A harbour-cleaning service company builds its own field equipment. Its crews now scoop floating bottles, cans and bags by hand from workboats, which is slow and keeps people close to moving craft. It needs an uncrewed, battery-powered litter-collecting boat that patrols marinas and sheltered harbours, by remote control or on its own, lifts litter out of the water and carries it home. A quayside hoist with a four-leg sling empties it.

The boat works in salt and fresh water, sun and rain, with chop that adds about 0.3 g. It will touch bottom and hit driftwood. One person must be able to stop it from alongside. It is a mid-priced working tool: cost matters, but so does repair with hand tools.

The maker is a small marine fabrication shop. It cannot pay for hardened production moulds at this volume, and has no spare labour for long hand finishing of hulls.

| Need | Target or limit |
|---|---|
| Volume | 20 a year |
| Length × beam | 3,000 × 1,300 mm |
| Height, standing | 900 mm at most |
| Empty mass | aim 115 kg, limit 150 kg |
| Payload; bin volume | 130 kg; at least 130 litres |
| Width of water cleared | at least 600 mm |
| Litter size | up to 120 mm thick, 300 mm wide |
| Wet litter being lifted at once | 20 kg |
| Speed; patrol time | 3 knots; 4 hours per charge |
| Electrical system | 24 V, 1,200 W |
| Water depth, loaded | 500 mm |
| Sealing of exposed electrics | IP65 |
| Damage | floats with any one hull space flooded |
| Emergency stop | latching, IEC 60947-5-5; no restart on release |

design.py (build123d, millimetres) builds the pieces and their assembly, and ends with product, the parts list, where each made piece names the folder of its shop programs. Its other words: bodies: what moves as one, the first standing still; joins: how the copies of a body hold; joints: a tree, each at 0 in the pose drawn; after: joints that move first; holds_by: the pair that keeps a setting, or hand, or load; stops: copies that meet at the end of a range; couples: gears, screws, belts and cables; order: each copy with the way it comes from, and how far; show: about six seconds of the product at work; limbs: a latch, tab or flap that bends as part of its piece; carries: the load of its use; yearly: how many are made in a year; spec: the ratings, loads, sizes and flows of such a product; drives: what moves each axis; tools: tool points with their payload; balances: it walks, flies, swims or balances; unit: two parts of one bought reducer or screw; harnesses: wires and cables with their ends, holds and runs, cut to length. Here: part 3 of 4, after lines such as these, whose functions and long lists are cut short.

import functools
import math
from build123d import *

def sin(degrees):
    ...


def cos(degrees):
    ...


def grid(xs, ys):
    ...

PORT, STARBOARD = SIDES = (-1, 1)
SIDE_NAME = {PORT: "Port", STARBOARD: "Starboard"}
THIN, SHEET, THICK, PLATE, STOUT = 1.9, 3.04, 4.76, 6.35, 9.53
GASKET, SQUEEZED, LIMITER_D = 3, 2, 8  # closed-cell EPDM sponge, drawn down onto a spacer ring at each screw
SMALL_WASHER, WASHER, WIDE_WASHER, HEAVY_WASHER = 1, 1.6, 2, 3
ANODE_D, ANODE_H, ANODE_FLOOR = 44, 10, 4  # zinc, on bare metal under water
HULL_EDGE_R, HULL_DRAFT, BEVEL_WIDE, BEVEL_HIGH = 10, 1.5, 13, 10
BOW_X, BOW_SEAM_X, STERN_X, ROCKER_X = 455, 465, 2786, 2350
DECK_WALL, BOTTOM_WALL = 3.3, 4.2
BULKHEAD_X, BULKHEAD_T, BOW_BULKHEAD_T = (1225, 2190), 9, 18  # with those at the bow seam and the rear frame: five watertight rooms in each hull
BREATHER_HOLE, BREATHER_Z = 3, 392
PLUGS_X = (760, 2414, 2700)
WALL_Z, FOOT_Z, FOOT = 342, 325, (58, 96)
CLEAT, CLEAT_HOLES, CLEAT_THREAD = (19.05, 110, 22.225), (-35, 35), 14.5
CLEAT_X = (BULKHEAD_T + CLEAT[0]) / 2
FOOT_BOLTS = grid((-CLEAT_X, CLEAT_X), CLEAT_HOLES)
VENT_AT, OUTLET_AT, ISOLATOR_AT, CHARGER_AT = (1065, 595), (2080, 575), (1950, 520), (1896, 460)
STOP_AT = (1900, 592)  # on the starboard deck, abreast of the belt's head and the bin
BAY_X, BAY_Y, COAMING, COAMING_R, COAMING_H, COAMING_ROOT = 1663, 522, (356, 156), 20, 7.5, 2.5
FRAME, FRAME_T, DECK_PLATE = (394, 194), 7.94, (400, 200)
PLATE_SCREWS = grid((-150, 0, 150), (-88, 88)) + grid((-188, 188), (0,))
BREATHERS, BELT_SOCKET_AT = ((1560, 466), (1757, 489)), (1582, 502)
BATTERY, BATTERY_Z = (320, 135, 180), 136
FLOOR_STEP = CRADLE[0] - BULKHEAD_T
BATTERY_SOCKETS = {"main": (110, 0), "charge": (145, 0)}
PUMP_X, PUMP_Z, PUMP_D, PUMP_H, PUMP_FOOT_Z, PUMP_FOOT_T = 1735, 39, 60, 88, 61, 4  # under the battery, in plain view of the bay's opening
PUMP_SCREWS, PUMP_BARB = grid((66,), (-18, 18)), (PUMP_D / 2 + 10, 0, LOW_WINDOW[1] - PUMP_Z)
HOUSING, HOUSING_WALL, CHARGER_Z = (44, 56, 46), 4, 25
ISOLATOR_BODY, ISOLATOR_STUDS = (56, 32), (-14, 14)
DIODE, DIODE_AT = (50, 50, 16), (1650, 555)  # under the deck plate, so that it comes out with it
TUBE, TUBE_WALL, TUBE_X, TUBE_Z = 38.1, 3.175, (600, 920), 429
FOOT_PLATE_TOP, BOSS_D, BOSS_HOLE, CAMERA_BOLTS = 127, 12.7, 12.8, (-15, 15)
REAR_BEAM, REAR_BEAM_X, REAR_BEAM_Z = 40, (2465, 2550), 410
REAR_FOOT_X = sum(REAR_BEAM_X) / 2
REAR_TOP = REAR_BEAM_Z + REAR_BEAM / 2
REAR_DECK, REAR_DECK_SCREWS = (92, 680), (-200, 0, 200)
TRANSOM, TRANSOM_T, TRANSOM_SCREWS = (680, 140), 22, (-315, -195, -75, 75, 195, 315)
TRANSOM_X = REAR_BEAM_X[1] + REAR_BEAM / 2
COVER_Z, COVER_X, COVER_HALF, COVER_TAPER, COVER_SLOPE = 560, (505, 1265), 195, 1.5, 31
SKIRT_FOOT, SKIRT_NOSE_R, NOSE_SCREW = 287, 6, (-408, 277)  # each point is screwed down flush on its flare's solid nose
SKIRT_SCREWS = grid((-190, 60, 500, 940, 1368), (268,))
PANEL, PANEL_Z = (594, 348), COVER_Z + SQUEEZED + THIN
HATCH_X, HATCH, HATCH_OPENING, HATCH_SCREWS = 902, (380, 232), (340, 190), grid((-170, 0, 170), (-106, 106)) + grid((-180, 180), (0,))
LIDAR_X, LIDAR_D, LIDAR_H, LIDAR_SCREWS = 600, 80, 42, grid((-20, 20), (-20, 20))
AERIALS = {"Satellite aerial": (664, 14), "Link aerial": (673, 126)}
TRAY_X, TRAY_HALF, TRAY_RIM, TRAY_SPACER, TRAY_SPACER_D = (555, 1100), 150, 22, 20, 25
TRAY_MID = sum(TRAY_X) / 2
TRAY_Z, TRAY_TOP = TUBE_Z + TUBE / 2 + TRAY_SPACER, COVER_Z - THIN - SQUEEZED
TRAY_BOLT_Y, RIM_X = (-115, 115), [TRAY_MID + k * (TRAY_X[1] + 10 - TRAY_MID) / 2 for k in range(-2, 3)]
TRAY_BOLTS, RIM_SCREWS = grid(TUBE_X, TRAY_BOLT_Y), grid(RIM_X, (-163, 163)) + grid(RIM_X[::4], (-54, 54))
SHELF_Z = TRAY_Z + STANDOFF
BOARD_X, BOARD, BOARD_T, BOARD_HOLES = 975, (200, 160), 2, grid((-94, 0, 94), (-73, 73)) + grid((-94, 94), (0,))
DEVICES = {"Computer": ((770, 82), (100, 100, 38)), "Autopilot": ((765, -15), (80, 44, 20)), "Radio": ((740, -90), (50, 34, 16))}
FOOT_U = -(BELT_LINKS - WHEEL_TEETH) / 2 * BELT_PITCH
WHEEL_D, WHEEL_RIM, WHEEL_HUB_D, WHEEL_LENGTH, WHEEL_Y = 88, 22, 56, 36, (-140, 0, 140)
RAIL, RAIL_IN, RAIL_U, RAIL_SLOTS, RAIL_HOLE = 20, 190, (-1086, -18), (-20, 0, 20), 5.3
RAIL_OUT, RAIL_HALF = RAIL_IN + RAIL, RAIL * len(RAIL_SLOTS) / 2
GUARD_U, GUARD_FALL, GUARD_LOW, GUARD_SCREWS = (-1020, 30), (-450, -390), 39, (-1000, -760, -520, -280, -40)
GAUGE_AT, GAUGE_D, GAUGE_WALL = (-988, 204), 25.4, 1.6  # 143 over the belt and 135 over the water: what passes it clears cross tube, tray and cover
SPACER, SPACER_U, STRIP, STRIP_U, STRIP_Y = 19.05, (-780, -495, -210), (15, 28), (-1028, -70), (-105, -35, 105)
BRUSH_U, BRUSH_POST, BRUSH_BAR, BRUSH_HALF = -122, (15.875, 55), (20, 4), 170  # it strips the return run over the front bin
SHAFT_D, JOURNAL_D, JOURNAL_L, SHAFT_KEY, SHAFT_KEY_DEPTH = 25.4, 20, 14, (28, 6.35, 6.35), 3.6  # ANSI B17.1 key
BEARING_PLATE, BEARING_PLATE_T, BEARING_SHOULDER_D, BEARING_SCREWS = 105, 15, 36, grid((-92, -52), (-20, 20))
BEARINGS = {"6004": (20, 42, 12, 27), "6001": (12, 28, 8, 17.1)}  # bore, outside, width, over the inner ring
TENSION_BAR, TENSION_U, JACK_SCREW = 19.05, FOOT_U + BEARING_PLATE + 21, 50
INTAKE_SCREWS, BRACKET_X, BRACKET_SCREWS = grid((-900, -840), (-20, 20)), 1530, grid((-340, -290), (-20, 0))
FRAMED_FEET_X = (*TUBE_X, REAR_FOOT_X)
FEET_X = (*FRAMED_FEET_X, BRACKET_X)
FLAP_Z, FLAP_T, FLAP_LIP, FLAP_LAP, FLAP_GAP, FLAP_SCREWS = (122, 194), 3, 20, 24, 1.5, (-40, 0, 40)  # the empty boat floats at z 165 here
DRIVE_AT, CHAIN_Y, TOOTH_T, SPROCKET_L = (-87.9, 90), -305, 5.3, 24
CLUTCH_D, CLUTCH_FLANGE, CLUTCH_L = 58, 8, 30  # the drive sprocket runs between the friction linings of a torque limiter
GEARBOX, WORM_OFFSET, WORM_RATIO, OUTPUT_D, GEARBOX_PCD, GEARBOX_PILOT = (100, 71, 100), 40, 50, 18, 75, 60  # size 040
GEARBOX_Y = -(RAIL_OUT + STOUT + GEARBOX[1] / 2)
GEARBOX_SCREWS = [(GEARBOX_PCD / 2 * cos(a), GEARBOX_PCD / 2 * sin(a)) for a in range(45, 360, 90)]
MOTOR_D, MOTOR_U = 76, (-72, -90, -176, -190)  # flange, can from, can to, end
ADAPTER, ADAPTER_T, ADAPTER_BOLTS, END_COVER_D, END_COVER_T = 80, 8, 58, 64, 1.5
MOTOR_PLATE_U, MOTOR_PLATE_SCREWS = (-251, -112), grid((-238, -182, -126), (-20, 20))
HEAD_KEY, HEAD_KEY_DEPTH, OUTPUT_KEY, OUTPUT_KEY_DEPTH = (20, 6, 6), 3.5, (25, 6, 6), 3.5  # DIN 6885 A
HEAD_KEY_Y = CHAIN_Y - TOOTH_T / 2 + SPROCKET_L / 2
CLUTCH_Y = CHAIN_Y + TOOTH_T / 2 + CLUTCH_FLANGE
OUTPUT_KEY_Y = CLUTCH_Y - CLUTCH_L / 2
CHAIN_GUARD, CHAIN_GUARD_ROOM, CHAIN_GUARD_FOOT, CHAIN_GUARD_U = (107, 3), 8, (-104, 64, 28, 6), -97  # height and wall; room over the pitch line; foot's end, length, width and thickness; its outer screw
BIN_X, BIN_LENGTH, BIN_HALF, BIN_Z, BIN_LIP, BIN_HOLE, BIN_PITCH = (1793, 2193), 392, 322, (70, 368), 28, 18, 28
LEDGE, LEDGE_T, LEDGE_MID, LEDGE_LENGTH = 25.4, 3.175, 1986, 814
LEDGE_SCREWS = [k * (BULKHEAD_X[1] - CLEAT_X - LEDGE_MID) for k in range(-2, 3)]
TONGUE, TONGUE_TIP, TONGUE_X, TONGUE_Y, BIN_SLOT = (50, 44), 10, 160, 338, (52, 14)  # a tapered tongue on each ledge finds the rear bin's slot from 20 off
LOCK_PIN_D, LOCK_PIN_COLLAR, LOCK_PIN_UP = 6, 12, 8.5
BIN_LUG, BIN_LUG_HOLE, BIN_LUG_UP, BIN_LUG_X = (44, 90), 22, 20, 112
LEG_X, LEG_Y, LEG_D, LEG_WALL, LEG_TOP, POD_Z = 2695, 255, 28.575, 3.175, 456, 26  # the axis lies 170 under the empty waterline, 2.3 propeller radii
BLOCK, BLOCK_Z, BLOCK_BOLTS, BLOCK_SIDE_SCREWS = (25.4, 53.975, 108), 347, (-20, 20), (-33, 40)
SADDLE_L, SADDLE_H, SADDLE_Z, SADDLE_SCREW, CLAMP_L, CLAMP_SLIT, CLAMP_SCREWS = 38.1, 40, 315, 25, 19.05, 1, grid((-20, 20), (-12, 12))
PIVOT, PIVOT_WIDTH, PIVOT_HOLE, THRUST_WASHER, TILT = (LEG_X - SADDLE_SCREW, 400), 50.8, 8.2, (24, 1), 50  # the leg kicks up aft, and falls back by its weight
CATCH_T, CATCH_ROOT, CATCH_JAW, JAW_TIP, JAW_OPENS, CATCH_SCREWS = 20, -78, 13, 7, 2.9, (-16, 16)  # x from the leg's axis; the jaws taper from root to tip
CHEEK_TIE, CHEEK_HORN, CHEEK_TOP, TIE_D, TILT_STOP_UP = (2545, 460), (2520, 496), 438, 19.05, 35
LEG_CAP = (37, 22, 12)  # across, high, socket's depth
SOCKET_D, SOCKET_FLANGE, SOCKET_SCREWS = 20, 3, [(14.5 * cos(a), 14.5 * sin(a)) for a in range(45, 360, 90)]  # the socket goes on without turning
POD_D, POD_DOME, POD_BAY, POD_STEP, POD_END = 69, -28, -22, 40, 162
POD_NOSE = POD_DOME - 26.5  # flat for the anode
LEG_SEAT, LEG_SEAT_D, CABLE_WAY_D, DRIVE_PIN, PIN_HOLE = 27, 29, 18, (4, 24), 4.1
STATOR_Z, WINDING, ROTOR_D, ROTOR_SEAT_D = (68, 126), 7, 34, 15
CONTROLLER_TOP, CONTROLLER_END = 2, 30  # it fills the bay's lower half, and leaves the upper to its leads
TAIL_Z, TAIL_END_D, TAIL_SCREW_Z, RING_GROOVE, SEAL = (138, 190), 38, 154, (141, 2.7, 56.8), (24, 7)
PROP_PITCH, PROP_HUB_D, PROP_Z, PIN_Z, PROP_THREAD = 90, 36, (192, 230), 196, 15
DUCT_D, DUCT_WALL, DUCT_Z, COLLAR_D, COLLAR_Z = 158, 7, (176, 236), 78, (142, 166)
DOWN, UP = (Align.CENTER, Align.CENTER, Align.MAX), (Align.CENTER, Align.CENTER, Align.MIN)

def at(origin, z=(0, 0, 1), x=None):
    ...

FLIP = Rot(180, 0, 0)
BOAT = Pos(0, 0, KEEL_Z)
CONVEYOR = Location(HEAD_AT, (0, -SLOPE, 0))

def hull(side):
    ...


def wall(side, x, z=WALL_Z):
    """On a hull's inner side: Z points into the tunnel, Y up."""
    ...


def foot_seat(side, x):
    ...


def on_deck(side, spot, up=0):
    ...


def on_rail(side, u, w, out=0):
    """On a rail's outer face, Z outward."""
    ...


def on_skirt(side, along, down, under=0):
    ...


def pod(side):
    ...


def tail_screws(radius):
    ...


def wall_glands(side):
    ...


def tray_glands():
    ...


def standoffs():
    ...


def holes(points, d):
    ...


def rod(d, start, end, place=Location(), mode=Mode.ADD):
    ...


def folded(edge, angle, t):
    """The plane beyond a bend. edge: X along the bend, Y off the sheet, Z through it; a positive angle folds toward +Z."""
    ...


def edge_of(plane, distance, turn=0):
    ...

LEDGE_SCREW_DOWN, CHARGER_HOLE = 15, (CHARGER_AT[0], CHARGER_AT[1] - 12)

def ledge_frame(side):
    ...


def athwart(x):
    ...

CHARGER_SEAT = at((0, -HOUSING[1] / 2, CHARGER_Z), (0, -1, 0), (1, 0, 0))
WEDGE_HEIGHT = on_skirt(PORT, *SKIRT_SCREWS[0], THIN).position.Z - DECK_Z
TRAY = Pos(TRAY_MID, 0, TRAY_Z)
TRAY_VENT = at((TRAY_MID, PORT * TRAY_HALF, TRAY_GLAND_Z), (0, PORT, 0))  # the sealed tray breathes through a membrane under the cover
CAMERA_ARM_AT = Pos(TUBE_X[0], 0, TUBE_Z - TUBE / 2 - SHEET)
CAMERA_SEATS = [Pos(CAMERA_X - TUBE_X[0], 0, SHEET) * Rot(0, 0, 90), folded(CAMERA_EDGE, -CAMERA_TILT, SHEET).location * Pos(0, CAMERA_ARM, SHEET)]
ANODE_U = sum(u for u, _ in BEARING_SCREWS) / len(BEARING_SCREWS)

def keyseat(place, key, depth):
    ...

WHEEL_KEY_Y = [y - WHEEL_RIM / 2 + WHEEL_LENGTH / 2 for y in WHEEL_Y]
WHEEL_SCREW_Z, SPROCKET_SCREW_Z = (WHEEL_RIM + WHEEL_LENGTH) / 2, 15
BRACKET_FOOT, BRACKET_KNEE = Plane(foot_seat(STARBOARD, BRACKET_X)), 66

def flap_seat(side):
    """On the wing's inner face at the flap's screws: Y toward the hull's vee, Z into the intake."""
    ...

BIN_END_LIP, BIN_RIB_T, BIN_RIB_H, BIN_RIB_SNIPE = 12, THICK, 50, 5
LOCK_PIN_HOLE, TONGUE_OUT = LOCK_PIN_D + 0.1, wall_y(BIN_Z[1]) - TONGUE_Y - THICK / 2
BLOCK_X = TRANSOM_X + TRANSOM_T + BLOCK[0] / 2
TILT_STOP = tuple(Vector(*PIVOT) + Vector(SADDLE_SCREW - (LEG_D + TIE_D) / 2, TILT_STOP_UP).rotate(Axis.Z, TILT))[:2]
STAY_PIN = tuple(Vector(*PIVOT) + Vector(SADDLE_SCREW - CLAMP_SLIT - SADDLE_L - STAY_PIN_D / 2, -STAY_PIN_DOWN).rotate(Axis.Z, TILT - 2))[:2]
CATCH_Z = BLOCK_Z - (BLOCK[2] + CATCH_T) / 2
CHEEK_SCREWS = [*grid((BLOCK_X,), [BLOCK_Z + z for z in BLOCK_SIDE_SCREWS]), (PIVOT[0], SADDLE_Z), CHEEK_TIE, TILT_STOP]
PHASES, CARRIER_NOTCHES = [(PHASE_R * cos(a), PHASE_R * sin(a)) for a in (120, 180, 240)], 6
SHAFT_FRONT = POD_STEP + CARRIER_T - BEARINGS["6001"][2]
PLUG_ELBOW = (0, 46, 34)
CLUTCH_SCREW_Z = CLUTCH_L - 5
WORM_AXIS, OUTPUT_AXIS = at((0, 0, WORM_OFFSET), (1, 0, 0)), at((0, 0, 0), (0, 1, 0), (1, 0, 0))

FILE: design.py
def make_gearbox_output():  # worm wheel and shaft; Z points to starboard
    with BuildPart() as part:
        rod(63, -13.9, 13.9)
        rod(30, -GEARBOX[1] / 2 - 3.5, GEARBOX[1] / 2 + 3.5)
        rod(OUTPUT_D, CLUTCH_Y - CLUTCH_L - GEARBOX_Y - 1, 0)
        keyseat(at((OUTPUT_D / 2, 0, OUTPUT_KEY_Y - GEARBOX_Y), (1, 0, 0), (0, 0, 1)), OUTPUT_KEY, OUTPUT_KEY_DEPTH)
    return part.part


def make_motor_rotor():  # armature, commutator and worm
    with BuildPart() as part:
        rod(10, MOTOR_U[3] + 4, 36)
        rod(16.6, -20, 20)
        rod(52, MOTOR_U[2] + 22, MOTOR_U[1] - 4)
        rod(24, MOTOR_U[2] + 2, MOTOR_U[2] + 22)
    return part.part


def make_motor_adapter():  # a square flange with its four bolt heads
    with BuildPart() as part:
        with BuildSketch(Plane.XY.offset(MOTOR_U[0])):
            RectangleRounded(ADAPTER, ADAPTER, 12)
            holes([(0, 0)], 10.1)
        extrude(amount=ADAPTER_T)
        with Locations((0, 0, MOTOR_U[0] + ADAPTER_T)), GridLocations(ADAPTER_BOLTS, ADAPTER_BOLTS, 2, 2):
            Cylinder(4.25, 5, align=UP)
    return part.part


def make_motor_end_cover():  # with the heads of the motor's two tie screws
    with BuildPart() as part:
        rod(END_COVER_D, MOTOR_U[3] - END_COVER_T, MOTOR_U[3])
        with Locations((0, 0, MOTOR_U[3] - END_COVER_T)), PolarLocations(END_COVER_D / 2 - 5, 2):
            Cylinder(3.5, 2, align=DOWN)
    return part.part


def make_motor_end_cap():
    with BuildPart() as part:
        rod(MOTOR_D + 2, MOTOR_U[3], MOTOR_U[2])
        fillet(part.edges().sort_by(Axis.Z)[0], 4)
        rod(10.1, MOTOR_U[3] + 3.9, MOTOR_U[2], mode=Mode.SUBTRACT)
    return part.part


# ---------------------------------------------------------------- places, joins and order of assembly

PLACES, JOINS = {}, []
FORE, AFT, ABOVE, BELOW = (-1, 0, 0), (1, 0, 0), (0, 0, 1), (0, 0, -1)


def point(place, local=(0, 0, 0)):
    """A point of the boat, in the frame of the assembly."""
    return [round(v, 3) for v in (BOAT * place * Pos(*local)).position]


def way(place, local=(0, 0, 1)):
    return [round(v, 6) + 0.0 for v in (place * Pos(*local)).position - place.position]


def last(piece, back=0):
    return f"{piece}-{len(PLACES[piece]) - back}"


def place_of(copy):
    piece, number = copy.rsplit("-", 1)
    return PLACES[piece][int(number) - 1]


def fit(piece, places, travel=45, side=None, **joins):
    """Places copies of a piece and gives their steps. Each comes from side, or along its own Z, and is joined as the keywords say."""
    steps = {}
    for place in places if isinstance(places, list) else [places]:
        PLACES.setdefault(piece, []).append(place)
        steps.setdefault(tuple(side or way(place, (0, 0, math.copysign(1, travel)))), []).append(last(piece))
        JOINS.extend([last(piece), other, how] for how, others in joins.items() for other in ([others] if isinstance(others, str) else others))
    return [{"put": copies, "from": list(direction), "travel": abs(travel)} for direction, copies in steps.items()]


def together(steps, side, travel):
    return [{"put": named(steps), "from": list(side), "travel": travel}]


def named(steps):
    return [copy for step in steps for copy in (named(step["steps"]) if "group" in step else step["put"]) if copy[0] != "@"]


def aside(name, steps, side, travel):
    return [{"group": name, "steps": steps}, {"put": ["@" + name], "from": list(side), "travel": travel}]


def through(piece, place, size, thickness):
    """A fitting that passes through a wall, and its lock nut."""
    return fit(piece, place) + fit(f"Lock nut M{size}", place * Pos(0, 0, -thickness) * FLIP, 36 if piece == "Bilge outlet" else 14)


GLAND_OF, MOUNTS, BODIES = {}, {}, {"boat": []}
UNDER_DECK = {"supply": grid((1480, 1615), (397,)), "pump": grid((1560, 1665), (422,)), "belt": [(1380, 520)], "stop": grid((1560, 1760), (604,))}
ON_WALL, ON_BRACKET, ON_SKIRT, OVER_DECK = (1330, 376), (0, 20), (1280, 272), [(1960, 402), (2180, 490), (2380, 510)]
PUMP_TIE, REAR_TIE_X, ON_REAR_DECK = (1230, 304), 2494, (300, 0)


def glands(found, owner, thickness):
    steps = []
    for name, (place, size) in found.items():
        steps += through(f"Gland M{size}", place, size, thickness)
        GLAND_OF[owner, name] = last(f"Gland M{size}")
    return steps


def tie_mounts(key, places, on):
    steps = fit("Tie mount", places, 15, glue=on)
    MOUNTS.setdefault(key, []).extend(named(steps))
    return steps


def battery_place(side):
    return Pos(BAY_X, side * BAY_Y, BATTERY_Z)


def pump_place(side):
    return hull(side) * Pos(PUMP_X, 0, PUMP_Z)


def build_hull(side):
    """Cleats and panels are located by the holes of the open deck, which then goes onto the bottom with room all round."""
    name, across = SIDE_NAME[side], lambda x, t=BULKHEAD_T: hull(side) * athwart(x - t / 2)
    inside = Pos(0, 0, -DECK_WALL) * FLIP
    steps = fit("Hull bottom", hull(side))
    bottom = last("Hull bottom")
    steps += fit("Battery floor", [across(BAY_X + s * FLOOR_STEP / 2) for s in SIDES], 260, ABOVE, glue=bottom)
    steps += fit("Pump block", pump_place(side) * Pos(0, 0, PUMP_FOOT_Z), 200, glue=last("Battery floor"))
    steps += fit("Battery cradle", battery_place(side) * Pos(0, 0, -THIN), 200, glue=[last("Battery floor", 1), last("Battery floor")])

    top, deck = fit(f"{name} deck", hull(side)), f"{name} deck-1"
    behind_foot = lambda x: [wall(side, x + s * CLEAT_X, FOOT_Z) * Pos(0, 0, -DECK_WALL) for s in SIDES]
    behind_ledge = [ledge_frame(side) * Pos(side * x, -LEDGE_SCREW_DOWN - CLEAT_HOLES[1], -DECK_WALL) for x in LEDGE_SCREWS]
    top += fit("Cleat", behind_foot(BRACKET_X) + behind_ledge, -45, glue=deck)
    cleats = {BULKHEAD_X[1]: [last("Cleat", 1)]}
    for x in FRAMED_FEET_X:  # each cross member bears on a panel between two cleats
        top += fit("Cleat", behind_foot(x), -45, glue=deck)
        cleats[x] = [last("Cleat", 1), last("Cleat")]
    for piece, bead, t, stations in (("Hull frame", "Panel bead", BULKHEAD_T, TUBE_X), ("Bulkhead", "Panel bead", BULKHEAD_T, BULKHEAD_X),
                                     ("Stern bulkhead", "Stern bead", BULKHEAD_T, [REAR_FOOT_X]), ("Bow bulkhead", "Bow bead", BOW_BULKHEAD_T, [BOW_SEAM_X])):
        for x in stations:
            top += fit(piece, across(x, t), 260, BELOW, glue=cleats.get(x, []))
            if piece != "Hull frame":  # its breather hole passes air, but no water from a flooded room
                top += fit("Vent patch", across(x, t) * Pos(0, BREATHER_Z, t), 15, glue=last(piece))
            top.append({"put": named(fit(bead, across(x, t), glue=[last(piece), deck, bottom])), "in_place": "poured"})
    for x in PLUGS_X:
        top += through("Drain plug", wall(side, x), 16, DECK_WALL)
    top += fit("Bay frame", on_deck(side, (BAY_X, BAY_Y)), glue=deck)
    top += glands(wall_glands(side), name, DECK_WALL)
    top += through("Deck vent", on_deck(side, VENT_AT), 12, DECK_WALL) + through("Bilge outlet", on_deck(side, OUTLET_AT), 16, DECK_WALL)
    if side == STARBOARD:
        top += fit("Stop button", on_deck(side, STOP_AT), 55) + fit("Stop button nut", on_deck(side, STOP_AT) * inside, 50)
    for run, spots in UNDER_DECK.items():
        if run in wall_glands(side):
            top += tie_mounts((name, run), [on_deck(side, spot) * inside for spot in spots], deck)
    housing = on_deck(side, CHARGER_AT) * Rot(0, 0, 90 + 90 * side)
    inlet = fit("Socket housing", housing, glue=deck) + through("Charge socket", housing * CHARGER_SEAT, 20, HOUSING_WALL)
    inlet[-1] = {"put": inlet[-1]["put"], "path": [[0, -side * 16, 0], [0, 0, -50]]}
    top += aside(f"{name} charging inlet", inlet, ABOVE, 30)
    steps += aside(f"{name} deck", top, ABOVE, 260)
    steps += fit("Bow deck", hull(side), 260, glue=last("Bow bead"))
    steps.append({"put": named(fit("Seam bead", hull(side), glue=[bottom, deck, last("Bow deck")])), "in_place": "poured"})
    steps += fit("Bilge pump", pump_place(side), 400) + fit("Tapping screw 4.2x19", [pump_place(side) * Pos(*screw, PUMP_FOOT_Z + PUMP_FOOT_T) for screw in PUMP_SCREWS], 350)
    steps += fit(f"{name} bow flare", Location(), 120, (0, -side, 0), glue=last("Bow deck"))
    switch = on_deck(side, ISOLATOR_AT, -DECK_WALL)
    steps += [{"put": named(fit("Isolator", switch)), "path": [[0, 0, -45], [BAY_X - ISOLATOR_AT[0], 0, 0], [0, 0, 140]]}]  # in and out through the battery bay
    steps += fit("Isolator nut", on_deck(side, ISOLATOR_AT)) + fit("Isolator key", switch)
    steps += fit("Foot gasket", [wall(side, x, FOOT_Z) for x in FEET_X], glue=deck)
    steps += fit("Foot sleeve", [foot_seat(side, x) * Pos(*bolt) for x in FEET_X for bolt in FOOT_BOLTS], 15)
    ledge = ledge_frame(side) * at((0, 0, 0), (0, -1, 0), (1, 0, 0))
    shelf = fit("Bin ledge", ledge)
    shelf += fit("Bin tongue", ledge * at((side * (BIN_X[1] + TONGUE_X - LEDGE_MID), TONGUE_OUT, 0), (0, 1, 0), (1, 0, 0)), side=ABOVE, weld=last("Bin ledge"))
    stop = ledge_frame(side) * at((side * (BIN_X[0] - BIN_LENGTH / 2 - LEDGE_MID), 0, TONGUE_OUT + THICK / 2), (0, 0, side), (side, 0, 0))
    shelf += fit("Bin stop", stop, side=ABOVE, weld=last("Bin ledge"))
    steps += aside(f"{name} bin ledge", shelf, way(wall(side, 0)), 45)
    steps += fit("Button screw M8x16", [ledge_frame(side) * Pos(x, -LEDGE_SCREW_DOWN, LEDGE_T) for x in LEDGE_SCREWS])
    steps += tie_mounts((name, "wall"), [wall(side, *PUMP_TIE)], deck)
    if side == STARBOARD:
        steps += tie_mounts("wall", [wall(side, *ON_WALL)], deck) + tie_mounts("deck", [on_deck(side, spot) for spot in OVER_DECK], deck)
    return steps


def wall_bolts(side):
    heavy = [foot_seat(side, x) * Pos(side * along, up, STOUT) for x in FRAMED_FEET_X for along, up in FOOT_BOLTS]
    steps = fit("Towing eye", heavy.pop(1), 30) + fit("Button screw M8x25", heavy, 30)  # the eyes take a bridle
    return steps + fit("Button screw M8x20", [foot_seat(side, BRACKET_X) * Pos(*bolt, THICK) for bolt in FOOT_BOLTS], 25)


def anode(seat):
    return fit("Anode", seat, 20) + fit("Cap screw M5x16", seat * Pos(0, 0, ANODE_FLOOR), 25)


def bossed_tube(x):
    steps = fit("Cross tube", Pos(x, 0, TUBE_Z))
    return steps + fit("Tube boss", [Pos(x, y, TUBE_Z) for y in TRAY_BOLT_Y] + [Pos(x, y, TUBE_Z) * FLIP for y in CAMERA_BOLTS], weld=last("Cross tube"))

def build_front_member():
    steps = bossed_tube(TUBE_X[0])
    steps += fit("Foot plate", [foot_seat(side, TUBE_X[0]) for side in SIDES], -30, weld=last("Cross tube"))
    steps += fit("Camera arm", CAMERA_ARM_AT, -30)
    steps += fit("Button screw M6x16", [CAMERA_ARM_AT * Pos(0, y) * FLIP for y in CAMERA_BOLTS])
    steps += fit("Camera", [CAMERA_ARM_AT * seat for seat in CAMERA_SEATS])
    return steps + fit("Camera screw", [CAMERA_ARM_AT * seat * Pos(0, 0, -SHEET) * FLIP for seat in CAMERA_SEATS])


UP_SLOPE, OFF_BELT = way(CONVEYOR, (1, 0, 0)), way(CONVEYOR)


def shaft_frame(u, w=0, y=0, toward=1):
    return CONVEYOR * at((u, y, w), (0, toward, 0), (1, 0, 0))


def radial(frame, radius, z):
    return frame * at((radius, 0, z), (1, 0, 0), (0, 0, 1))


def build_shaft(piece, u):
    frame, key_floor = shaft_frame(u), SHAFT_D / 2 - SHAFT_KEY_DEPTH
    steps = fit(piece, frame)
    for k, toward in ((1, 1), (2, 1), (0, -1)):
        wheel = frame * Pos(0, 0, WHEEL_Y[k] - WHEEL_RIM / 2)
        steps += fit("Wheel key", radial(frame, key_floor, WHEEL_KEY_Y[k]), 15) + fit("Belt wheel", wheel, 330 * toward)
        steps += fit("Set screw M6x12", radial(wheel, key_floor + SHAFT_KEY[2] + 12, WHEEL_SCREW_Z), 20)
    return steps


def rail_screws(side):
    """The screws in a rail's outer slots, by what they hold."""
    found = {"head": BEARING_SCREWS, "foot": [(FOOT_U - u, w) for u, w in BEARING_SCREWS], "tension": grid((TENSION_U,), (-20, 20)), "intake": INTAKE_SCREWS, "bracket": BRACKET_SCREWS}
    return found | ({"motor": MOTOR_PLATE_SCREWS} if side == PORT else {})


def on_washers(screw, seats, travel=30):
    return fit("Washer M5", seats, 25) + fit(screw, [seat * Pos(0, 0, SMALL_WASHER) for seat in seats], travel)


def screw_to_rails(what, screw, thickness, sides=SIDES, washers=False):
    seats = [on_rail(side, u, w, thickness) for side in sides for u, w in rail_screws(side)[what]]
    return on_washers(screw, seats) if washers else fit(screw, seats, 25)


def guard_seats(side, up=0):
    return [CONVEYOR * Pos(u, side * (RAIL_IN + RAIL / 2), RAIL_HALF + up) for u in GUARD_SCREWS]


def brush_seat(side, down=0):
    return CONVEYOR * Pos(BRUSH_U, side * (RAIL_IN + RAIL / 2), -RAIL_HALF - down) * FLIP


GEARMOTOR = CONVEYOR * Pos(DRIVE_AT[0], GEARBOX_Y, DRIVE_AT[1])
MOTOR = GEARMOTOR * WORM_AXIS


def build_drive():
    unit = fit("Gearbox", GEARMOTOR) + fit("Gearbox output", GEARMOTOR * OUTPUT_AXIS)
    for piece in ("Motor adapter", "Motor flange", "Motor stator", "Motor end cap", "Motor end cover", "Motor rotor"):
        unit += fit(piece, MOTOR)
    steps = fit("Motor plate", shaft_frame(0, 0, -RAIL_OUT, -1)) + together(unit, (0, -1, 0), 30)
    steps += fit("Button screw M6x16", [GEARMOTOR * at((u, GEARBOX[1] / 2 + STOUT, w), (0, 1, 0)) for u, w in GEARBOX_SCREWS])
    limiter, key_floor = shaft_frame(*DRIVE_AT, CLUTCH_Y, -1), OUTPUT_D / 2 - OUTPUT_KEY_DEPTH
    turning = fit("Output key", radial(shaft_frame(*DRIVE_AT), key_floor, OUTPUT_KEY_Y), 15) + fit("Drive sprocket", limiter)
    turning += fit("Set screw M6x8", radial(limiter, key_floor + OUTPUT_KEY[2] + 8, CLUTCH_SCREW_Z), 20)
    BODIES["gearbox output"], BODIES["belt motor rotor"] = ["Gearbox output-1", *named(turning)], ["Motor rotor-1"]
    return steps + turning


def build_conveyor():
    steps = []
    for side in SIDES:
        rail = fit("Rail", CONVEYOR * Pos(0, side * (RAIL_IN + RAIL / 2), 0))
        nuts = [on_rail(side, u, w) for screws in rail_screws(side).values() for u, w in screws] + guard_seats(side) + [brush_seat(side)]
        rail += fit("Slot nut M5", nuts, -FOOT_U, UP_SLOPE)
        steps += aside(f"{SIDE_NAME[side]} rail", rail, (0, side, 0), 30)
        if side == PORT:
            steps += fit("Rail spacer", [CONVEYOR * Pos(u, 0, 0) for u in SPACER_U], side=(0, 1, 0))
        steps += fit("Heavy washer", [on_rail(side, u, 0) for u in SPACER_U]) + fit("Button screw M5x30", [on_rail(side, u, 0, HEAVY_WASHER) for u in SPACER_U])  # the washers bridge the slot
    steps += fit("Wear strip", [CONVEYOR * Pos(0, y, SPACER / 2) for y in STRIP_Y])
    steps += fit("Tapping screw 4.2x32", [CONVEYOR * Pos(u, y, -SPACER / 2) * FLIP for u, y in grid(SPACER_U, STRIP_Y)])

    head = build_shaft("Head shaft", 0)
    BODIES["head shaft"] = named(head)
    for side in SIDES:
        seat = shaft_frame(0, 0, side * RAIL_OUT, side)
        head += together(fit("Head bearing inner ring", seat, press="Head shaft-1") + fit("Head bearing outer ring", seat), (0, side, 0), 90)
        head += fit("Bearing plate", shaft_frame(0, 0, side * RAIL_OUT, -side), -90, glue=last("Head bearing outer ring"))
        BODIES["head shaft"].append(last("Head bearing inner ring"))
    foot = build_shaft("Foot shaft", FOOT_U)
    BODIES["foot shaft"] = named(foot)
    for side in SIDES:
        plate = fit("Bearing plate", shaft_frame(FOOT_U, 0, side * RAIL_OUT, -side) * Rot(0, 0, 180))
        plate += fit("Foot bush", shaft_frame(FOOT_U, 0, side * RAIL_OUT, side), -20, press=last("Bearing plate"))
        plate += anode(on_rail(side, FOOT_U - ANODE_U, 0, BEARING_PLATE_T))
        foot += aside(f"{SIDE_NAME[side]} foot bearing", plate, (0, side, 0), 30)
    steps += aside("Head", head, UP_SLOPE, 120) + screw_to_rails("head", "Cap screw M5x20", BEARING_PLATE_T)
    steps += aside("Foot", foot, [-v for v in UP_SLOPE], 120) + screw_to_rails("foot", "Cap screw M5x20", BEARING_PLATE_T)
    for side in SIDES:
        block = on_rail(side, TENSION_U, 0, TENSION_BAR / 2)
        jack = fit("Jack screw", block * at((FOOT_U + BEARING_PLATE + JACK_SCREW - TENSION_U, 0, 0), AFT, (0, 1, 0)))
        jack += fit("Jam nut M6", block * at((TENSION_BAR / 2, 0, 0), AFT, (0, 1, 0)), -45) + fit("Tension block", block, 45, [-v for v in UP_SLOPE])
        steps += aside(f"{SIDE_NAME[side]} tensioner", jack, (0, side, 0), 30)
    steps += screw_to_rails("tension", "Cap screw M5x25", TENSION_BAR, washers=True)
    steps += [{"put": named(fit("Belt", shaft_frame(0, toward=-1))), "in_place": "threaded"}]  # led round open, and closed by its connecting links
    for side in SIDES:
        steps += fit(f"{SIDE_NAME[side]} belt guard", CONVEYOR) + on_washers("Button screw M5x8", guard_seats(side, THIN))
    steps += fit("Brush post", [brush_seat(side) for side in SIDES]) + fit("Belt brush", brush_seat(0, BRUSH_POST[1]) * FLIP, -60)
    steps += on_washers("Cap screw M5x65", [brush_seat(side, BRUSH_POST[1] + BRUSH_BAR[1]) for side in SIDES], 70)

    sprocket, key_floor = shaft_frame(0, 0, CHAIN_Y - TOOTH_T / 2), JOURNAL_D / 2 - HEAD_KEY_DEPTH
    turning = fit("Head key", radial(shaft_frame(0), key_floor, HEAD_KEY_Y), 15) + fit("Head sprocket", sprocket, -45)
    turning += fit("Set screw M6x8", radial(sprocket, key_floor + HEAD_KEY[2] + 8, SPROCKET_SCREW_Z), 20)
    BODIES["head shaft"] += named(turning)
    steps += turning + aside("Belt drive", build_drive(), (0, -1, 0), 60) + screw_to_rails("motor", "Button screw M5x16", STOUT, [PORT], washers=True)
    steps += [{"put": named(fit("Chain", shaft_frame(0, 0, CHAIN_Y, -1))), "in_place": "threaded"}]  # the motor plate slides to tension it
    steps += fit("Chain guard", shaft_frame(0, 0, -RAIL_OUT - BEARING_PLATE_T, -1), 120)
    steps += on_washers("Cap screw M5x16", [on_rail(PORT, u, 0, BEARING_PLATE_T + CHAIN_GUARD_FOOT[-1]) for u in (ANODE_U, CHAIN_GUARD_U)])
    for side in SIDES:
        steps += fit(f"{SIDE_NAME[side]} conveyor bracket", Location(), 20, (0, side, 0))
    steps += screw_to_rails("bracket", "Button screw M5x10", THICK)
    web = folded(edge_of(BRACKET_FOOT, BRACKET_KNEE), 90 + HULL_DRAFT, THICK).location
    steps += tie_mounts("bracket", [web * Pos(*ON_BRACKET) * FLIP], "Starboard conveyor bracket-1")

    hanger = bossed_tube(TUBE_X[1])
    for side in SIDES:
        hanger += fit(f"{SIDE_NAME[side]} intake plate", Location(), 120, (0, side, 0), weld=last("Cross tube"))
    hanger += fit("Gauge bar", shaft_frame(*GAUGE_AT), 60, OFF_BELT, weld=[f"{name} intake plate-1" for name in SIDE_NAME.values()])
    hanger += fit("Foot plate", [foot_seat(side, TUBE_X[1]) for side in SIDES], -30, weld=last("Cross tube"))
    for side in SIDES:
        seat = flap_seat(side)
        hanger += fit("Intake flap", seat) + fit("Flap strip", seat * Pos(0, 0, FLAP_T))
        hanger += fit("Button screw M5x16", [seat * Pos(z, 0, FLAP_T + THIN) for z in FLAP_SCREWS])
        hanger += fit("Nut M5", [seat * Pos(z, 0, -SHEET) * FLIP for z in FLAP_SCREWS], 20)
    return steps + aside("Conveyor hanger", hanger, OFF_BELT, 200) + screw_to_rails("intake", "Button screw M5x8", SHEET)


def build_rear_frame():
    steps = fit("Rear foot plate", foot_seat(PORT, REAR_FOOT_X) * Pos(0, 0, STOUT) * Rot(0, 180, 0))
    steps += fit("Rear beam", [Pos(x, 0, REAR_BEAM_Z) for x in REAR_BEAM_X], side=(0, 1, 0), weld="Rear foot plate-1")
    on_top = [Pos(REAR_BEAM_X[1], y, REAR_TOP) * Rot(0, 0, 90) for y in REAR_DECK_SCREWS]
    behind = [at((TRANSOM_X, y, REAR_BEAM_Z), AFT, (0, 1, 0)) for y in TRANSOM_SCREWS]
    steps += fit("Slot nut M8", on_top + behind, 720, (0, 1, 0))
    steps += fit("Rear foot plate", foot_seat(STARBOARD, REAR_FOOT_X), -30, weld=["Rear beam-1", "Rear beam-2"])
    for n, side in enumerate(SIDES, 1):
        steps += fit("Transom knee", at((TRANSOM_X - PLATE / 2, 0, 0), (side, 0, 0), (0, side, 0)), side=AFT, weld=["Rear beam-2", f"Rear foot plate-{n}"])
    steps += fit("Rear deck", Pos(REAR_BEAM_X[1], 0, REAR_TOP)) + fit("Button screw M8x12", [place * Pos(0, 0, THIN) for place in on_top])
    steps += fit("Transom board", at((TRANSOM_X, 0, REAR_BEAM_Z), AFT, (0, 1, 0)))
    steps += fit("Wide washer M8", [place * Pos(0, 0, TRANSOM_T) for place in behind]) + fit("Button screw M8x35", [place * Pos(0, 0, TRANSOM_T + WIDE_WASHER) for place in behind])
    return steps + tie_mounts("rear deck", [Pos(REAR_TIE_X, y, REAR_TOP + THIN) * Rot(0, 0, 90) for y in ON_REAR_DECK], "Rear deck-1")


def build_thruster(side):
    name, frame, width = SIDE_NAME[side], pod(side), BEARINGS["6001"][2]
    steps = fit("Pod body", frame)
    body = last("Pod body")
    steps += fit("Leg", Pos(LEG_X, side * LEG_Y, POD_Z + LEG_SEAT), weld=body)
    steps += fit("Leg keeper", Pos(LEG_X, side * LEG_Y, CATCH_Z), side=FORE, weld=last("Leg"))
    wired = fit("Thruster controller", frame, glue=body) + fit("Thruster stator", frame, glue=body)
    steps += aside(f"{name} motor", wired + fit("Bearing carrier", frame * Pos(0, 0, POD_STEP), 70, ABOVE, glue=body), AFT, 200)
    rotor = fit("Propeller shaft", frame)
    shaft = last("Propeller shaft")
    rotor += fit("Thruster rotor", frame, -100, glue=shaft)
    turning = named(rotor)
    for z, direction in ((SHAFT_FRONT, FORE), (TAIL_Z[0], AFT)):
        rotor += together(fit("Pod bearing inner ring", frame * Pos(0, 0, z), press=shaft) + fit("Pod bearing outer ring", frame * Pos(0, 0, z)), direction, 120)
        turning.append(last("Pod bearing inner ring"))
    tail = fit("Pod tail", frame, glue=last("Pod bearing outer ring"))  # the front bearing slides in its seat, so tail and rotor draw out as one
    for k in (2, 1):
        tail += fit("Lip seal", frame * Pos(0, 0, TAIL_Z[1] - k * SEAL[1]), 25, press=last("Pod tail"))  # drawn as fitted, without its oversize
    tail += fit("Pod O-ring", frame * Pos(0, 0, RING_GROOVE[0] + RING_GROOVE[1] / 2), -width)
    steps += aside(f"{name} rotor", rotor, AFT, 140) + aside(f"{name} pod tail", tail, AFT, 120)
    steps += fit("Propeller guard", frame, 120) + fit("Button screw M4x16", [frame * place for place in tail_screws(COLLAR_D / 2 - 0.5)], 25)
    propeller = fit("Drive pin", frame * at((-DRIVE_PIN[1] / 2, 0, PIN_Z), (1, 0, 0)), 25) + fit(f"{name} propeller", frame, 70)
    propeller += fit("Washer M8", frame * Pos(0, 0, PROP_Z[1])) + fit("Nut M8", frame * Pos(0, 0, PROP_Z[1] + WASHER))
    BODIES[f"{name.lower()} propeller"] = turning + named(propeller)
    top = Pos(LEG_X, side * LEG_Y, LEG_TOP + LEG_CAP[1] - LEG_CAP[2])
    steps += propeller + fit("Leg cap", top * FLIP, -30, glue=last("Leg")) + fit("Thruster socket", top)
    steps += fit("Cap screw M3x8", [top * Pos(*screw, SOCKET_FLANGE) for screw in SOCKET_SCREWS], 25)
    return steps + anode(frame * Pos(0, 0, POD_NOSE) * FLIP)


def mount_thruster(side):
    y, name = side * LEG_Y, SIDE_NAME[side]
    beside = lambda spot, cheek, out: at((spot[0], y + cheek * out, spot[1]), (0, cheek, 0))
    bracket, outside, top = [], BLOCK[1] / 2 + PLATE, Pos(LEG_X, y, PIVOT[1])
    for cheek in SIDES:
        bracket += fit("Bracket cheek", at((BLOCK_X, y + cheek * (BLOCK[1] + PLATE) / 2 + PLATE / 2, BLOCK_Z), (0, -1, 0), AFT), side=(0, cheek, 0))
        if cheek == PORT:
            between = fit("Bracket block", Pos(BLOCK_X, y, BLOCK_Z)) + fit("Bracket tie", [beside(spot, 1, 0) for spot in (CHEEK_TIE, TILT_STOP)])
            bracket += together(between + fit("Leg saddle", Pos(LEG_X, y, SADDLE_Z) * Rot(0, 0, 180)), (0, 1, 0), 30)
        bracket += fit("Button screw M8x20", [beside(spot, cheek, outside) for spot in CHEEK_SCREWS])
    tilting = fit("Pivot block", top * Rot(0, 0, 180), 60, AFT)
    bracket += tilting + fit("Thrust washer", [beside(PIVOT, cheek, PIVOT_WIDTH / 2) for cheek in SIDES], side=AFT)
    bracket += fit("Cap screw M8x80", beside(PIVOT, -side, outside), 85) + fit("Washer M8", beside(PIVOT, side, outside), 20)
    bracket += fit("Nut M8", beside(PIVOT, side, outside + WASHER), 20)  # a lock nut, run up only until it touches: the leg swings free
    bracket += fit("Stay pin", beside(STAY_PIN, -side, outside), 20)
    steps = aside(f"{name} bracket", bracket, AFT, 100) + fit("Cap screw M8x45", [at((TRANSOM_X - PLATE, y, BLOCK_Z + z), FORE) for z in BLOCK_BOLTS], 50)
    leg = aside(f"{name} thruster", build_thruster(side), AFT, 400) + fit("Leg clamp", top, side=AFT, clamp=last("Leg"))
    JOINS.append([last("Pivot block"), last("Leg"), "clamp"])
    leg += fit("Cap screw M5x30", [top * at((CLAMP_SLIT + CLAMP_L, *screw), AFT) for screw in CLAMP_SCREWS]) + fit("Thruster plug", place_of(last("Thruster socket")) * Pos(0, 0, SOCKET_FLANGE))
    BODIES[f"{name.lower()} leg"] = [copy for copy in named(tilting + leg) if copy not in BODIES[f"{name.lower()} propeller"]]
    catch = [{"put": named(fit("Leg catch", Pos(LEG_X, y, CATCH_Z))), "path": [[0, 0, -40], [-80, 0, 0], [0, 0, -400]]}]
    catch += on_washers("Cap screw M5x30", [Pos(BLOCK_X, y + screw, CATCH_Z - CATCH_T / 2) * FLIP for screw in CATCH_SCREWS])
    return steps + leg + catch


def build_tray():
    steps = fit("Tray", TRAY) + fit("Standoff", [Pos(x, y, TRAY_Z) for x, y in standoffs()], -25, press="Tray-1")  # standoffs and nuts clinch into the sheet
    steps += fit("Clinch nut", [Pos(x, y, TRAY_TOP - THIN) * FLIP for x, y in RIM_SCREWS], 15, press="Tray-1")
    steps += glands(tray_glands(), "Tray", THIN) + through("Deck vent", TRAY_VENT, 12, THIN)
    steps += fit("Power board", Pos(BOARD_X, 0, SHELF_Z), 100)
    for name, (spot, _) in DEVICES.items():
        steps += fit(name, Pos(*spot, SHELF_Z), 100)
    return steps + fit("Cap screw M3x8", [Pos(x, y, SHELF_Z + BOARD_T) for x, y in standoffs()], 100)


def fit_cover():
    steps = []
    for n, side in enumerate(SIDES, 1):
        seats = [on_skirt(side, *screw, THIN) for screw in SKIRT_SCREWS]
        for seat in seats:
            deck = f"Bow deck-{n}" if seat.position.X < BOW_SEAM_X else f"{SIDE_NAME[side]} deck-1"
            steps += fit("Cover wedge", seat * Rot(COVER_SLOPE, 0, 0) * Pos(0, 0, -WEDGE_HEIGHT), glue=deck)
            steps += fit("Insert", seat, 15, press=last("Cover wedge"))  # melted in with a hot tip
        steps += fit("Insert", on_skirt(side, *NOSE_SCREW, THIN), 15, press=f"{SIDE_NAME[side]} bow flare-1")
    seal = lambda z, on: fit("Tray gasket", Pos(TRAY_MID, 0, z), glue=on) + fit("Rim spacer", [Pos(x, y, z) for x, y in RIM_SCREWS])
    steps += seal(TRAY_TOP, "Tray-1") + fit("Cover", Location(), 70)
    steps += fit("Button screw M4x8", [on_skirt(side, *screw) for side in SIDES for screw in (NOSE_SCREW, *SKIRT_SCREWS)], 15)
    steps += tie_mounts("skirt", [on_skirt(STARBOARD, *ON_SKIRT)], "Cover-1") + seal(COVER_Z, "Cover-1")
    top = fit("Top panel", Pos(0, 0, PANEL_Z - THIN)) + fit("Clinch nut", [Pos(HATCH_X + x, y, PANEL_Z - THIN) * FLIP for x, y in HATCH_SCREWS], 15, press="Top panel-1")
    top += fit("Lidar", Pos(LIDAR_X, 0, PANEL_Z)) + fit("Cap screw M3x8", [Pos(LIDAR_X + x, y, PANEL_Z - THIN) * FLIP for x, y in LIDAR_SCREWS])
    for name, spot in AERIALS.items():
        top += through(name, Pos(*spot, PANEL_Z), 12, THIN)
    steps += aside("Top panel", top, ABOVE, 70) + fit("Button screw M4x16", [Pos(x, y, PANEL_Z) for x, y in RIM_SCREWS])
    steps += fit("Hatch gasket", Pos(HATCH_X, 0, PANEL_Z), glue="Top panel-1") + fit("Rim spacer", [Pos(HATCH_X + x, y, PANEL_Z) for x, y in HATCH_SCREWS])
    steps += fit("Hatch", Pos(HATCH_X, 0, PANEL_Z + SQUEEZED))
    return steps + fit("Sealing screw M4x10", [Pos(HATCH_X + x, y, PANEL_Z + SQUEEZED + SHEET) for x, y in HATCH_SCREWS])


PLATE_TOP = FRAME_T + SQUEEZED + SHEET


def fit_battery(side):
    name = SIDE_NAME[side]
    number = SIDES.index(side) + 1
    steps = fit("Battery", battery_place(side), 320)
    steps += [{"put": named(fit("Battery strap", battery_place(side), tie=[last("Battery"), f"Battery cradle-{number}"])), "in_place": "threaded"}]  # buckled
    steps += fit("Bay gasket", on_deck(side, (BAY_X, BAY_Y), FRAME_T), glue=f"Bay frame-{number}")
    steps += fit("Bay spacer", [on_deck(side, (BAY_X, BAY_Y), FRAME_T) * Pos(*screw) for screw in PLATE_SCREWS])
    plate = fit(f"{name} deck plate", on_deck(side, (BAY_X, BAY_Y), PLATE_TOP - SHEET))
    plate += fit("Charge diode", on_deck(side, DIODE_AT, PLATE_TOP - SHEET) * FLIP, 20, glue=f"{name} deck plate-1")
    for spot in BREATHERS:
        plate += through("Breather", on_deck(side, spot, PLATE_TOP), 12, SHEET)
    if side == PORT:
        plate += through("Belt socket", on_deck(side, BELT_SOCKET_AT, PLATE_TOP), 20, SHEET)
    steps += aside(f"{name} deck plate", plate, ABOVE, 60)
    return steps + fit("Button screw M5x12", [on_deck(side, (BAY_X, BAY_Y), PLATE_TOP) * Pos(*screw) for screw in PLATE_SCREWS])


def build_bin(middle):
    steps = fit("Bin body", Pos(middle, 0, BIN_Z[0]), rests=["Bin ledge-1", "Bin ledge-2"])
    body = last("Bin body")
    steps += fit("Bin end", [at((middle + s * BIN_LENGTH / 2, 0, BIN_Z[0]), (s, 0, 0), (0, s, 0)) for s in SIDES], weld=body)
    steps += fit("Bin rib", at((middle - BIN_RIB_T / 2, 0, BIN_Z[0] + THIN), AFT, (0, 1, 0)), 320, ABOVE, weld=body)
    lugs = [at((middle + x, side * (BIN_HALF - THIN), BIN_Z[1] + BIN_LUG_UP), (0, -side, 0), (side, 0, 0)) for x, side in grid((-BIN_LUG_X, BIN_LUG_X), SIDES)]
    return steps + fit("Bin lug", lugs, weld=body)


INBOARD, BIN_SLIDE = (0, 1, 0), BIN_X[1] + TONGUE_X - (BIN_SLOT[0] + BIN_LENGTH) / 2 - BIN_X[0]  # the front bin slides aft as far as the tongues
ORDER = [
    *aside("Port hull", build_hull(PORT), ABOVE, 100),
    *aside("Front cross member", build_front_member(), INBOARD, 100),
    *aside("Conveyor", build_conveyor(), INBOARD, 100),
    *aside("Rear frame", build_rear_frame(), INBOARD, 100),
    *wall_bolts(PORT),
    *aside("Starboard hull", build_hull(STARBOARD), INBOARD, 100),
    *wall_bolts(STARBOARD),
    *mount_thruster(PORT),
    *mount_thruster(STARBOARD),
    *fit("Tray spacer", [Pos(x, y, TRAY_Z - TRAY_SPACER) for x, y in TRAY_BOLTS]),
    *aside("Electronics", build_tray(), ABOVE, 100),
    *fit("Sealing screw M6x30", [Pos(x, y, TRAY_Z + THIN) for x, y in TRAY_BOLTS], 130),
    *fit_cover(),
    *fit_battery(PORT),
    *fit_battery(STARBOARD),
    *fit("Belt plug", on_deck(PORT, BELT_SOCKET_AT, PLATE_TOP)),
    {"group": "Front bin", "steps": build_bin(BIN_X[0])},
    {"put": ["@Front bin"], "path": [[BIN_SLIDE, 0, 0], [0, 0, 700]]},
    *aside("Rear bin", build_bin(BIN_X[1]), ABOVE, 700),
    *[step for n in (1, 2) for step in fit("Lock pin", place_of(f"Bin tongue-{n}") * Pos(0, LOCK_PIN_UP, THICK), 20, snap=f"Bin tongue-{n}")],
]


# ---------------------------------------------------------------- wiring
# Rails: VBAT1, 25.6 V, 32 A: the port 50 Ah pack, through its 40 A fuse and isolator to J1, for the port thruster and the belt.
#        VBAT2, 25.6 V, 22 A: the starboard pack likewise to J2, for the starboard thruster. The packs are never joined.
#        Pumps and logic draw on the fuller pack, through D7 to D10, and count in both rails. The autopilot reads both packs' volts.
#        +12V, 2 A: U3, for the computer, which feeds both cameras and the lidar by USB. +5V, 2 A: U4, for autopilot and radio.
# Port thruster, 17 A: F2, K2, J4, thruster cable, plug on the leg, controller in the pod, three phase leads. Starboard: F1, K1, J3.
#        The controllers' inputs are opto-isolated: RET1 and RET2 go to ground through R16 and R17, and carry no motor current.
# Belt motor, 10 A: F3, reversing relays K3 and K4, chopper Q2, J5, deck socket, motor lead. U2 reports its current to the autopilot.
#        In a jam the limiter slips at 11.7 A, which makes up to 33 A on the port pack, and the autopilot reverses or stops the belt.
# Bilge pumps, 1.5 A each: F5, J6 and J7; the third core reports water.
# Stop button: J10, in the feed to K5, which holds itself and feeds the coils of K1 to K4. Q1 also drops it when the autopilot disarms or loses its link.
#        Only a rising edge of ARMED pulls K5 in (C11, Q5): after a stop nothing runs until the operator disarms and arms again. J11 reports READY.
# Charging, 12 A: deck socket, blocking diode with its 15 A fuse under the deck plate, pack. The socket is dead until a charger feeds it.

PILOT_SIGNALS = ["+5V", "+5V", "GND", "GND", "PWM1", "PWM2", "IN_A", "IN_B", "RUN", "CURRENT", "VOLTS1", "VOLTS2", "WET1", "WET2", "ARMED"]
FREE_LENGTHS = {
    "Port supply": [58, 430, 225, 140, 147, 155, 110, 85, 78],
    "Port charging inlet": [360],
    "Port charging": [300],
    "Port pump": [73, 455, 280, 190, 110, 345],
    "Port bilge hose": [550],
    "Port leg": [530],
    "Port phase U": [31],
    "Port phase V": [31],
    "Port phase W": [31],
    "Belt feed": [85, 435, 270, 340],
    "Belt motor lead": [280],
    "Starboard supply": [58, 430, 225, 140, 147, 155, 110, 85, 78],
    "Starboard charging inlet": [360],
    "Starboard charging": [300],
    "Starboard pump": [73, 470, 280, 190, 110, 345],
    "Starboard bilge hose": [550],
    "Starboard leg": [530],
    "Starboard phase U": [31],
    "Starboard phase V": [31],
    "Starboard phase W": [31],
    "Stop loop": [78, 495, 215, 378, 210, 140],
    "Port thruster": [64, 485, 215, 292, 172, 248, 206, 285, 304, 400],
    "Starboard thruster": [64, 440, 210, 295, 172, 248, 206, 480],
    "Autopilot": [70],
    "Computer supply": [41],
    "Computer link": [80],
    "Stop report": [90],
    "Radio link": [60],
    "Front camera": [150, 180],
    "Belt camera": [305, 270],
    "Lidar": [240],
    "Satellite aerial": [135],
    "Modem aerial": [140],
    "Radio aerial": [275],
}


def on_board(ref):
    return {"board": "Power board-1", "ref": ref, "fitted_in_place": True, "keyed": "by its gland's place"}  # like plugs have no coding


def end(copy, by, local, out, **more):
    place = place_of(copy)
    return {"on": copy, "by": by, "at": point(place, local), "out": way(place, out), **more}


def gland_hold(owner, name):
    copy = GLAND_OF[owner, name]
    return {"by": copy, "at": point(place_of(copy), (0, 0, 8)), "along": way(place_of(copy))}


def tie_holds(key, d, letter="t", beside=0):
    return {f"{letter}{k}": {"tie": copy, "at": point(place_of(copy), (0, beside, 7.3 + d / 2)), "along": way(place_of(copy), (1, 0, 0))} for k, copy in enumerate(MOUNTS[key], 1)}


def harness(name, after, ends, holds, runs, wires=(), cables=()):
    """Writes each run's free lengths between its ends and holds."""
    lengths, measured = iter(FREE_LENGTHS.get(name, ())), []
    for run in runs:
        via = []
        for k, stop in enumerate(stops := run["via"] if isinstance(run, dict) else run):
            via += [point(Pos(*stop))] if isinstance(stop, list) else [stop, next(lengths, 0)] if k < len(stops) - 1 else [stop]
        measured.append(run | {"via": via} if isinstance(run, dict) else via)
    return {"name": name, "after": after, "ends": ends, "holds": holds, "runs": measured, "wires": list(wires), "cables": list(cables)}


def cable(kind, d, start, stop, cores=None, **more):
    return {"kind": kind, "d": d, "from": start, "to": stop, **({"cores": cores} if cores else {}), **more}


def lead(name, after, a, b, kind, d, via=(), holds=None, cores=None, **more):
    return harness(name, after, {"a": a, "b": b}, holds or {}, [["a", *via, "b"]], cables=[cable(kind, d, "a", "b", cores, **more)])

def hull_harnesses(side):
    name, n, s, amps = SIDE_NAME[side], SIDES.index(side) + 1, side, 32 if side == PORT else 22
    battery, switch, pump = f"Battery-{n}", f"Isolator-{n}", f"Bilge pump-{n}"
    socket = lambda which, by: end(battery, by, (*BATTERY_SOCKETS[which], BATTERY[2] + 4), ABOVE, row=[0, 1, 0])
    stud = lambda y: end(switch, "ring M8", (0, s * y, -ISOLATOR_BODY[1]), FORE, row=list(BELOW))
    diode = lambda y, by: end(f"Charge diode-{n}", by, (DIODE[0] / 2, -s * y, DIODE[2] / 2), AFT, row=[0, 1, 0])
    walls = lambda run: {"tray": gland_hold("Tray", f"{name} {run}"), "wall": gland_hold(name, run)}
    passes = lambda run, d: walls(run) | tie_holds((name, run), d)
    found = [
        harness(f"{name} supply", "@Electronics",
                {"board": on_board(f"J{n}"), "strip": {"by": "strip", "at": point(Pos(1760, s * 410, 376)), "along": [1, s * 0.2, -0.2]},
                 "pack": socket("main", "SB50") | {"after": battery}, "in": stud(ISOLATOR_STUDS[1]), "out": stud(ISOLATOR_STUDS[0])},
                {**passes("supply", 11.5), "fork": {"at": point(Pos(1865, s * 510, 360)), "along": [1, 0, 0]}},
                [["board", "tray", [1090, s * 245, 475], [1255, s * 255, 375], "wall", "t1", "t2", "strip"], ["strip", "fork"], ["pack", [1790, s * 520, 372], "fork"], ["fork", "in"], ["fork", "out"]],
                [[f"PACK{n}", "pack.1", "in.1", "6 mm2 105 C red", amps], [f"VBAT{n}", "out.1", "strip.2", "6 mm2 105 C red", amps], ["GND", "pack.2", "strip.1", "6 mm2 105 C black", amps]],
                [cable("2x6 tinned 105 C cable", 11.5, "board", "strip", [["GND", "1", "1", "black", amps], [f"VBAT{n}", "2", "2", "red", amps]])]),
        harness(f"{name} charging inlet", f"@{name} charging inlet", {"inlet": end(f"Charge socket-{n}", "lead", (0, 0, -14), BELOW, row=[1, 0, 0], pitch=5), "diode": diode(-12, "XT60") | {"fitted_in_place": True}}, {},
                [["inlet", [CHARGER_HOLE[0], s * CHARGER_HOLE[1], 415], [1880, s * 452, 350], [1810, s * 455, 335], [1770, s * 500, 392], "diode"]],
                [[f"INLET{n}", "inlet.1", "diode.1", "2.5 mm2 red", 12], ["GND", "inlet.2", "diode.2", "2.5 mm2 black", 12]]),
        harness(f"{name} charging", battery, {"diode": diode(12, "XT90"), "pack": socket("charge", "XT90")}, {},
                [["diode", [1800, s * 580, 385], [1870, s * 570, 375], [1830, s * 535, 392], "pack"]],
                [[f"CHARGE{n}", "diode.1", "pack.1", "6 mm2 105 C red", 12], ["GND", "diode.2", "pack.2", "6 mm2 105 C black", 12]]),
        lead(f"{name} pump", "@Electronics", on_board(f"J{5 + n}"), end(pump, "lead", (0, s * (5 - PUMP_D / 2), PUMP_H - 12), (0, -s, 0)), "3x0.75 tinned cable", 5.7,
             ["tray", [1000, s * 290, 440], "w1", [1320, s * 320, 304], [1400, s * 280, 320], "wall", "t1", "t2", [1720, s * 430, 330], [PUMP_X, s * 432, 170]], passes("pump", 5.7) | tie_holds((name, "wall"), 5.7, "w", -3 if s > 0 else 0),
             [["PUMP", "1", "1", "brown", 1.5], ["GND", "2", "2", "black", 1.5], [f"BILGE{n}", "3", "3", "white", 0.01]]),
        lead(f"{name} bilge hose", pump, end(pump, "fitting", PUMP_BARB, AFT), end(f"Bilge outlet-{n}", "fitting", (0, 0, -34), BELOW), "PU hose 12x9", 12,
             [[1860, s * 500, 62], [2030, s * 530, 140], [2075, s * 570, 270]]),  # on a barb under an ear clamp at each end
    ]
    four_pins = lambda place: {str(k): point(place, (*pin, 0)) for k, pin in enumerate(grid((-3, 3), (-3, 3)), 1)}
    controller, plug = f"Thruster controller-{n}", f"Thruster socket-{n}"
    slack = [[LEG_X + 5 * cos(90 * k), s * LEG_Y + 5 * sin(90 * k), POD_Z + 50 + 12 * k] for k in range(30)]
    found.append(harness(f"{name} leg", f"Leg cap-{n}",  # the leads reach 90 out of the cap for soldering, and their slack then winds into the leg
                         {"a": end(controller, "lead", (CONTROLLER_TOP, 0, 0), AFT, pins=four_pins(Pos(LEG_X, s * LEG_Y, POD_Z + CONTROLLER_TOP))),
                          "b": end(plug, "solder", (0, 0, -14), BELOW, pins=four_pins(place_of(plug) * Pos(0, 0, -14)))}, {}, [["a", *slack, "b"]],
                         [[f"PWM{n}", "a.1", "b.1", "AWG22 silicone white", 0.01], [f"RET{n}", "a.2", "b.2", "AWG22 silicone brown", 0.01],
                          ["GND", "a.3", "b.3", "AWG12 silicone black", 17], [f"THRUST{n}", "a.4", "b.4", "AWG12 silicone red", 17]]))
    for (x, y), phase, colour in zip(PHASES, "UVW", ("yellow", "blue", "green")):
        found.append(harness(f"{name} phase {phase}", f"Thruster stator-{n}",
                             {"a": end(f"Thruster controller-{n}", "lead", (x, y, CONTROLLER_END), ABOVE), "b": end(f"Thruster stator-{n}", "lead", (x, y, STATOR_Z[0] - WINDING), BELOW)},
                             {}, [["a", "b"]], [[phase, "a.1", "b.1", f"AWG12 silicone {colour}", 19]]))
    if side == PORT:
        cores = [["BELT_A", "1", "1", "brown", 10], ["BELT_B", "2", "2", "blue", 10]]
        found.append(lead("Belt feed", "@Electronics", on_board("J5") | {"out": [0, -1, 0]}, end("Belt socket-1", "solder", (0, 0, -14), BELOW, row=[0, 1, 0], pitch=5), "2x2.5 tinned cable", 8.3,
                          ["tray", [1040, -262, 470], [1210, -278, 360], "wall", [1275, -470, 355], "t1", [1520, -500, 330]], passes("belt", 8.3), cores))
        motor = {"on": "Motor end cap-1", "by": "lead", "at": point(GEARMOTOR, (MOTOR_U[3] + 8, -MOTOR_D / 2 - 1, WORM_OFFSET)), "out": [0, -1, 0]}
        found.append(lead("Belt motor lead", "Belt plug-1", end("Belt socket-1", "M23 2", (0, 0, 94), ABOVE, drawn="Belt plug-1"), motor, "2x2.5 rubber cable", 13, [[1540, -430, 598]], cores=cores))
    else:
        found.append(lead("Stop loop", "@Electronics", on_board("J10"), end("Stop button-1", "screw", (-10.5, 0, -38), FORE, row=[0, 1, 0], pitch=6), "2x0.34 rubber cable", 5.7,
                          ["tray", [985, 305, 445], "w1", [1320, 322, 314], [1362, 296, 330], "wall", [1450, 560, 380], "t1", "t2"],
                          passes("stop", 5.7) | tie_holds((name, "wall"), 5.7, "w", 3), [["LOGIC", "1", "1", "brown", 0.2], ["LOOP", "2", "2", "blue", 0.2]]))
    return found


def thruster_lead(side):
    """Both leads run side by side along the starboard deck, which they reach ahead of the bins."""
    name, n, d = SIDE_NAME[side], SIDES.index(side) + 1, 11
    beside = side * (d + 0.6) / 2
    holds = tie_holds("wall", d, "w", beside) | tie_holds("bracket", d, "k", beside) | tie_holds("skirt", d, "s", beside) | tie_holds("deck", d, "t", beside)
    if side == PORT:
        via = [[1010, 244, 488], *holds, [2470, 470, 430], [REAR_TIE_X, 390, 443], "r1", "r2", [2540, -90, 465], [2660, -100, 495]]
        holds |= tie_holds("rear deck", d, "r")
    else:
        via = [[1050, 232, 496], *holds, [2580, 500, 430], [2680, 410, 485]]
    cores = [[f"PWM{n}", "1", "1", "white 1.5 mm2", 0.01], [f"RET{n}", "2", "2", "brown 1.5 mm2", 0.01], ["GND", "3", "3", "black", 17], [f"THRUST{n}", "4", "4", "red", 17]]
    plug = end(f"Thruster plug-{n}", "M23 4", PLUG_ELBOW, (0, 1, 0), on=f"Thruster socket-{n}", drawn=f"Thruster plug-{n}", keyed="by its cable's length")
    runs = [["a", "tray", *via[:via.index("s1")]],
            {"via": ["k1", [1640, 365 + beside, 455], "s1", [1885, 405 + beside, 445], "t1"], "cover": "sleeve"},  # sleeved against chafe, and arched over the cover's cut edges
            [*via[via.index("t1"):], "b"]]
    return harness(f"{name} thruster", MOUNTS["skirt"][0], {"a": on_board(f"J{5 - n}"), "b": plug}, holds | {"tray": gland_hold("Tray", f"{name} thruster")}, runs,
                   cables=[cable("4xAWG12 tinned 105 C cable", d, "a", "b", cores)])  # only its two power cores are AWG12
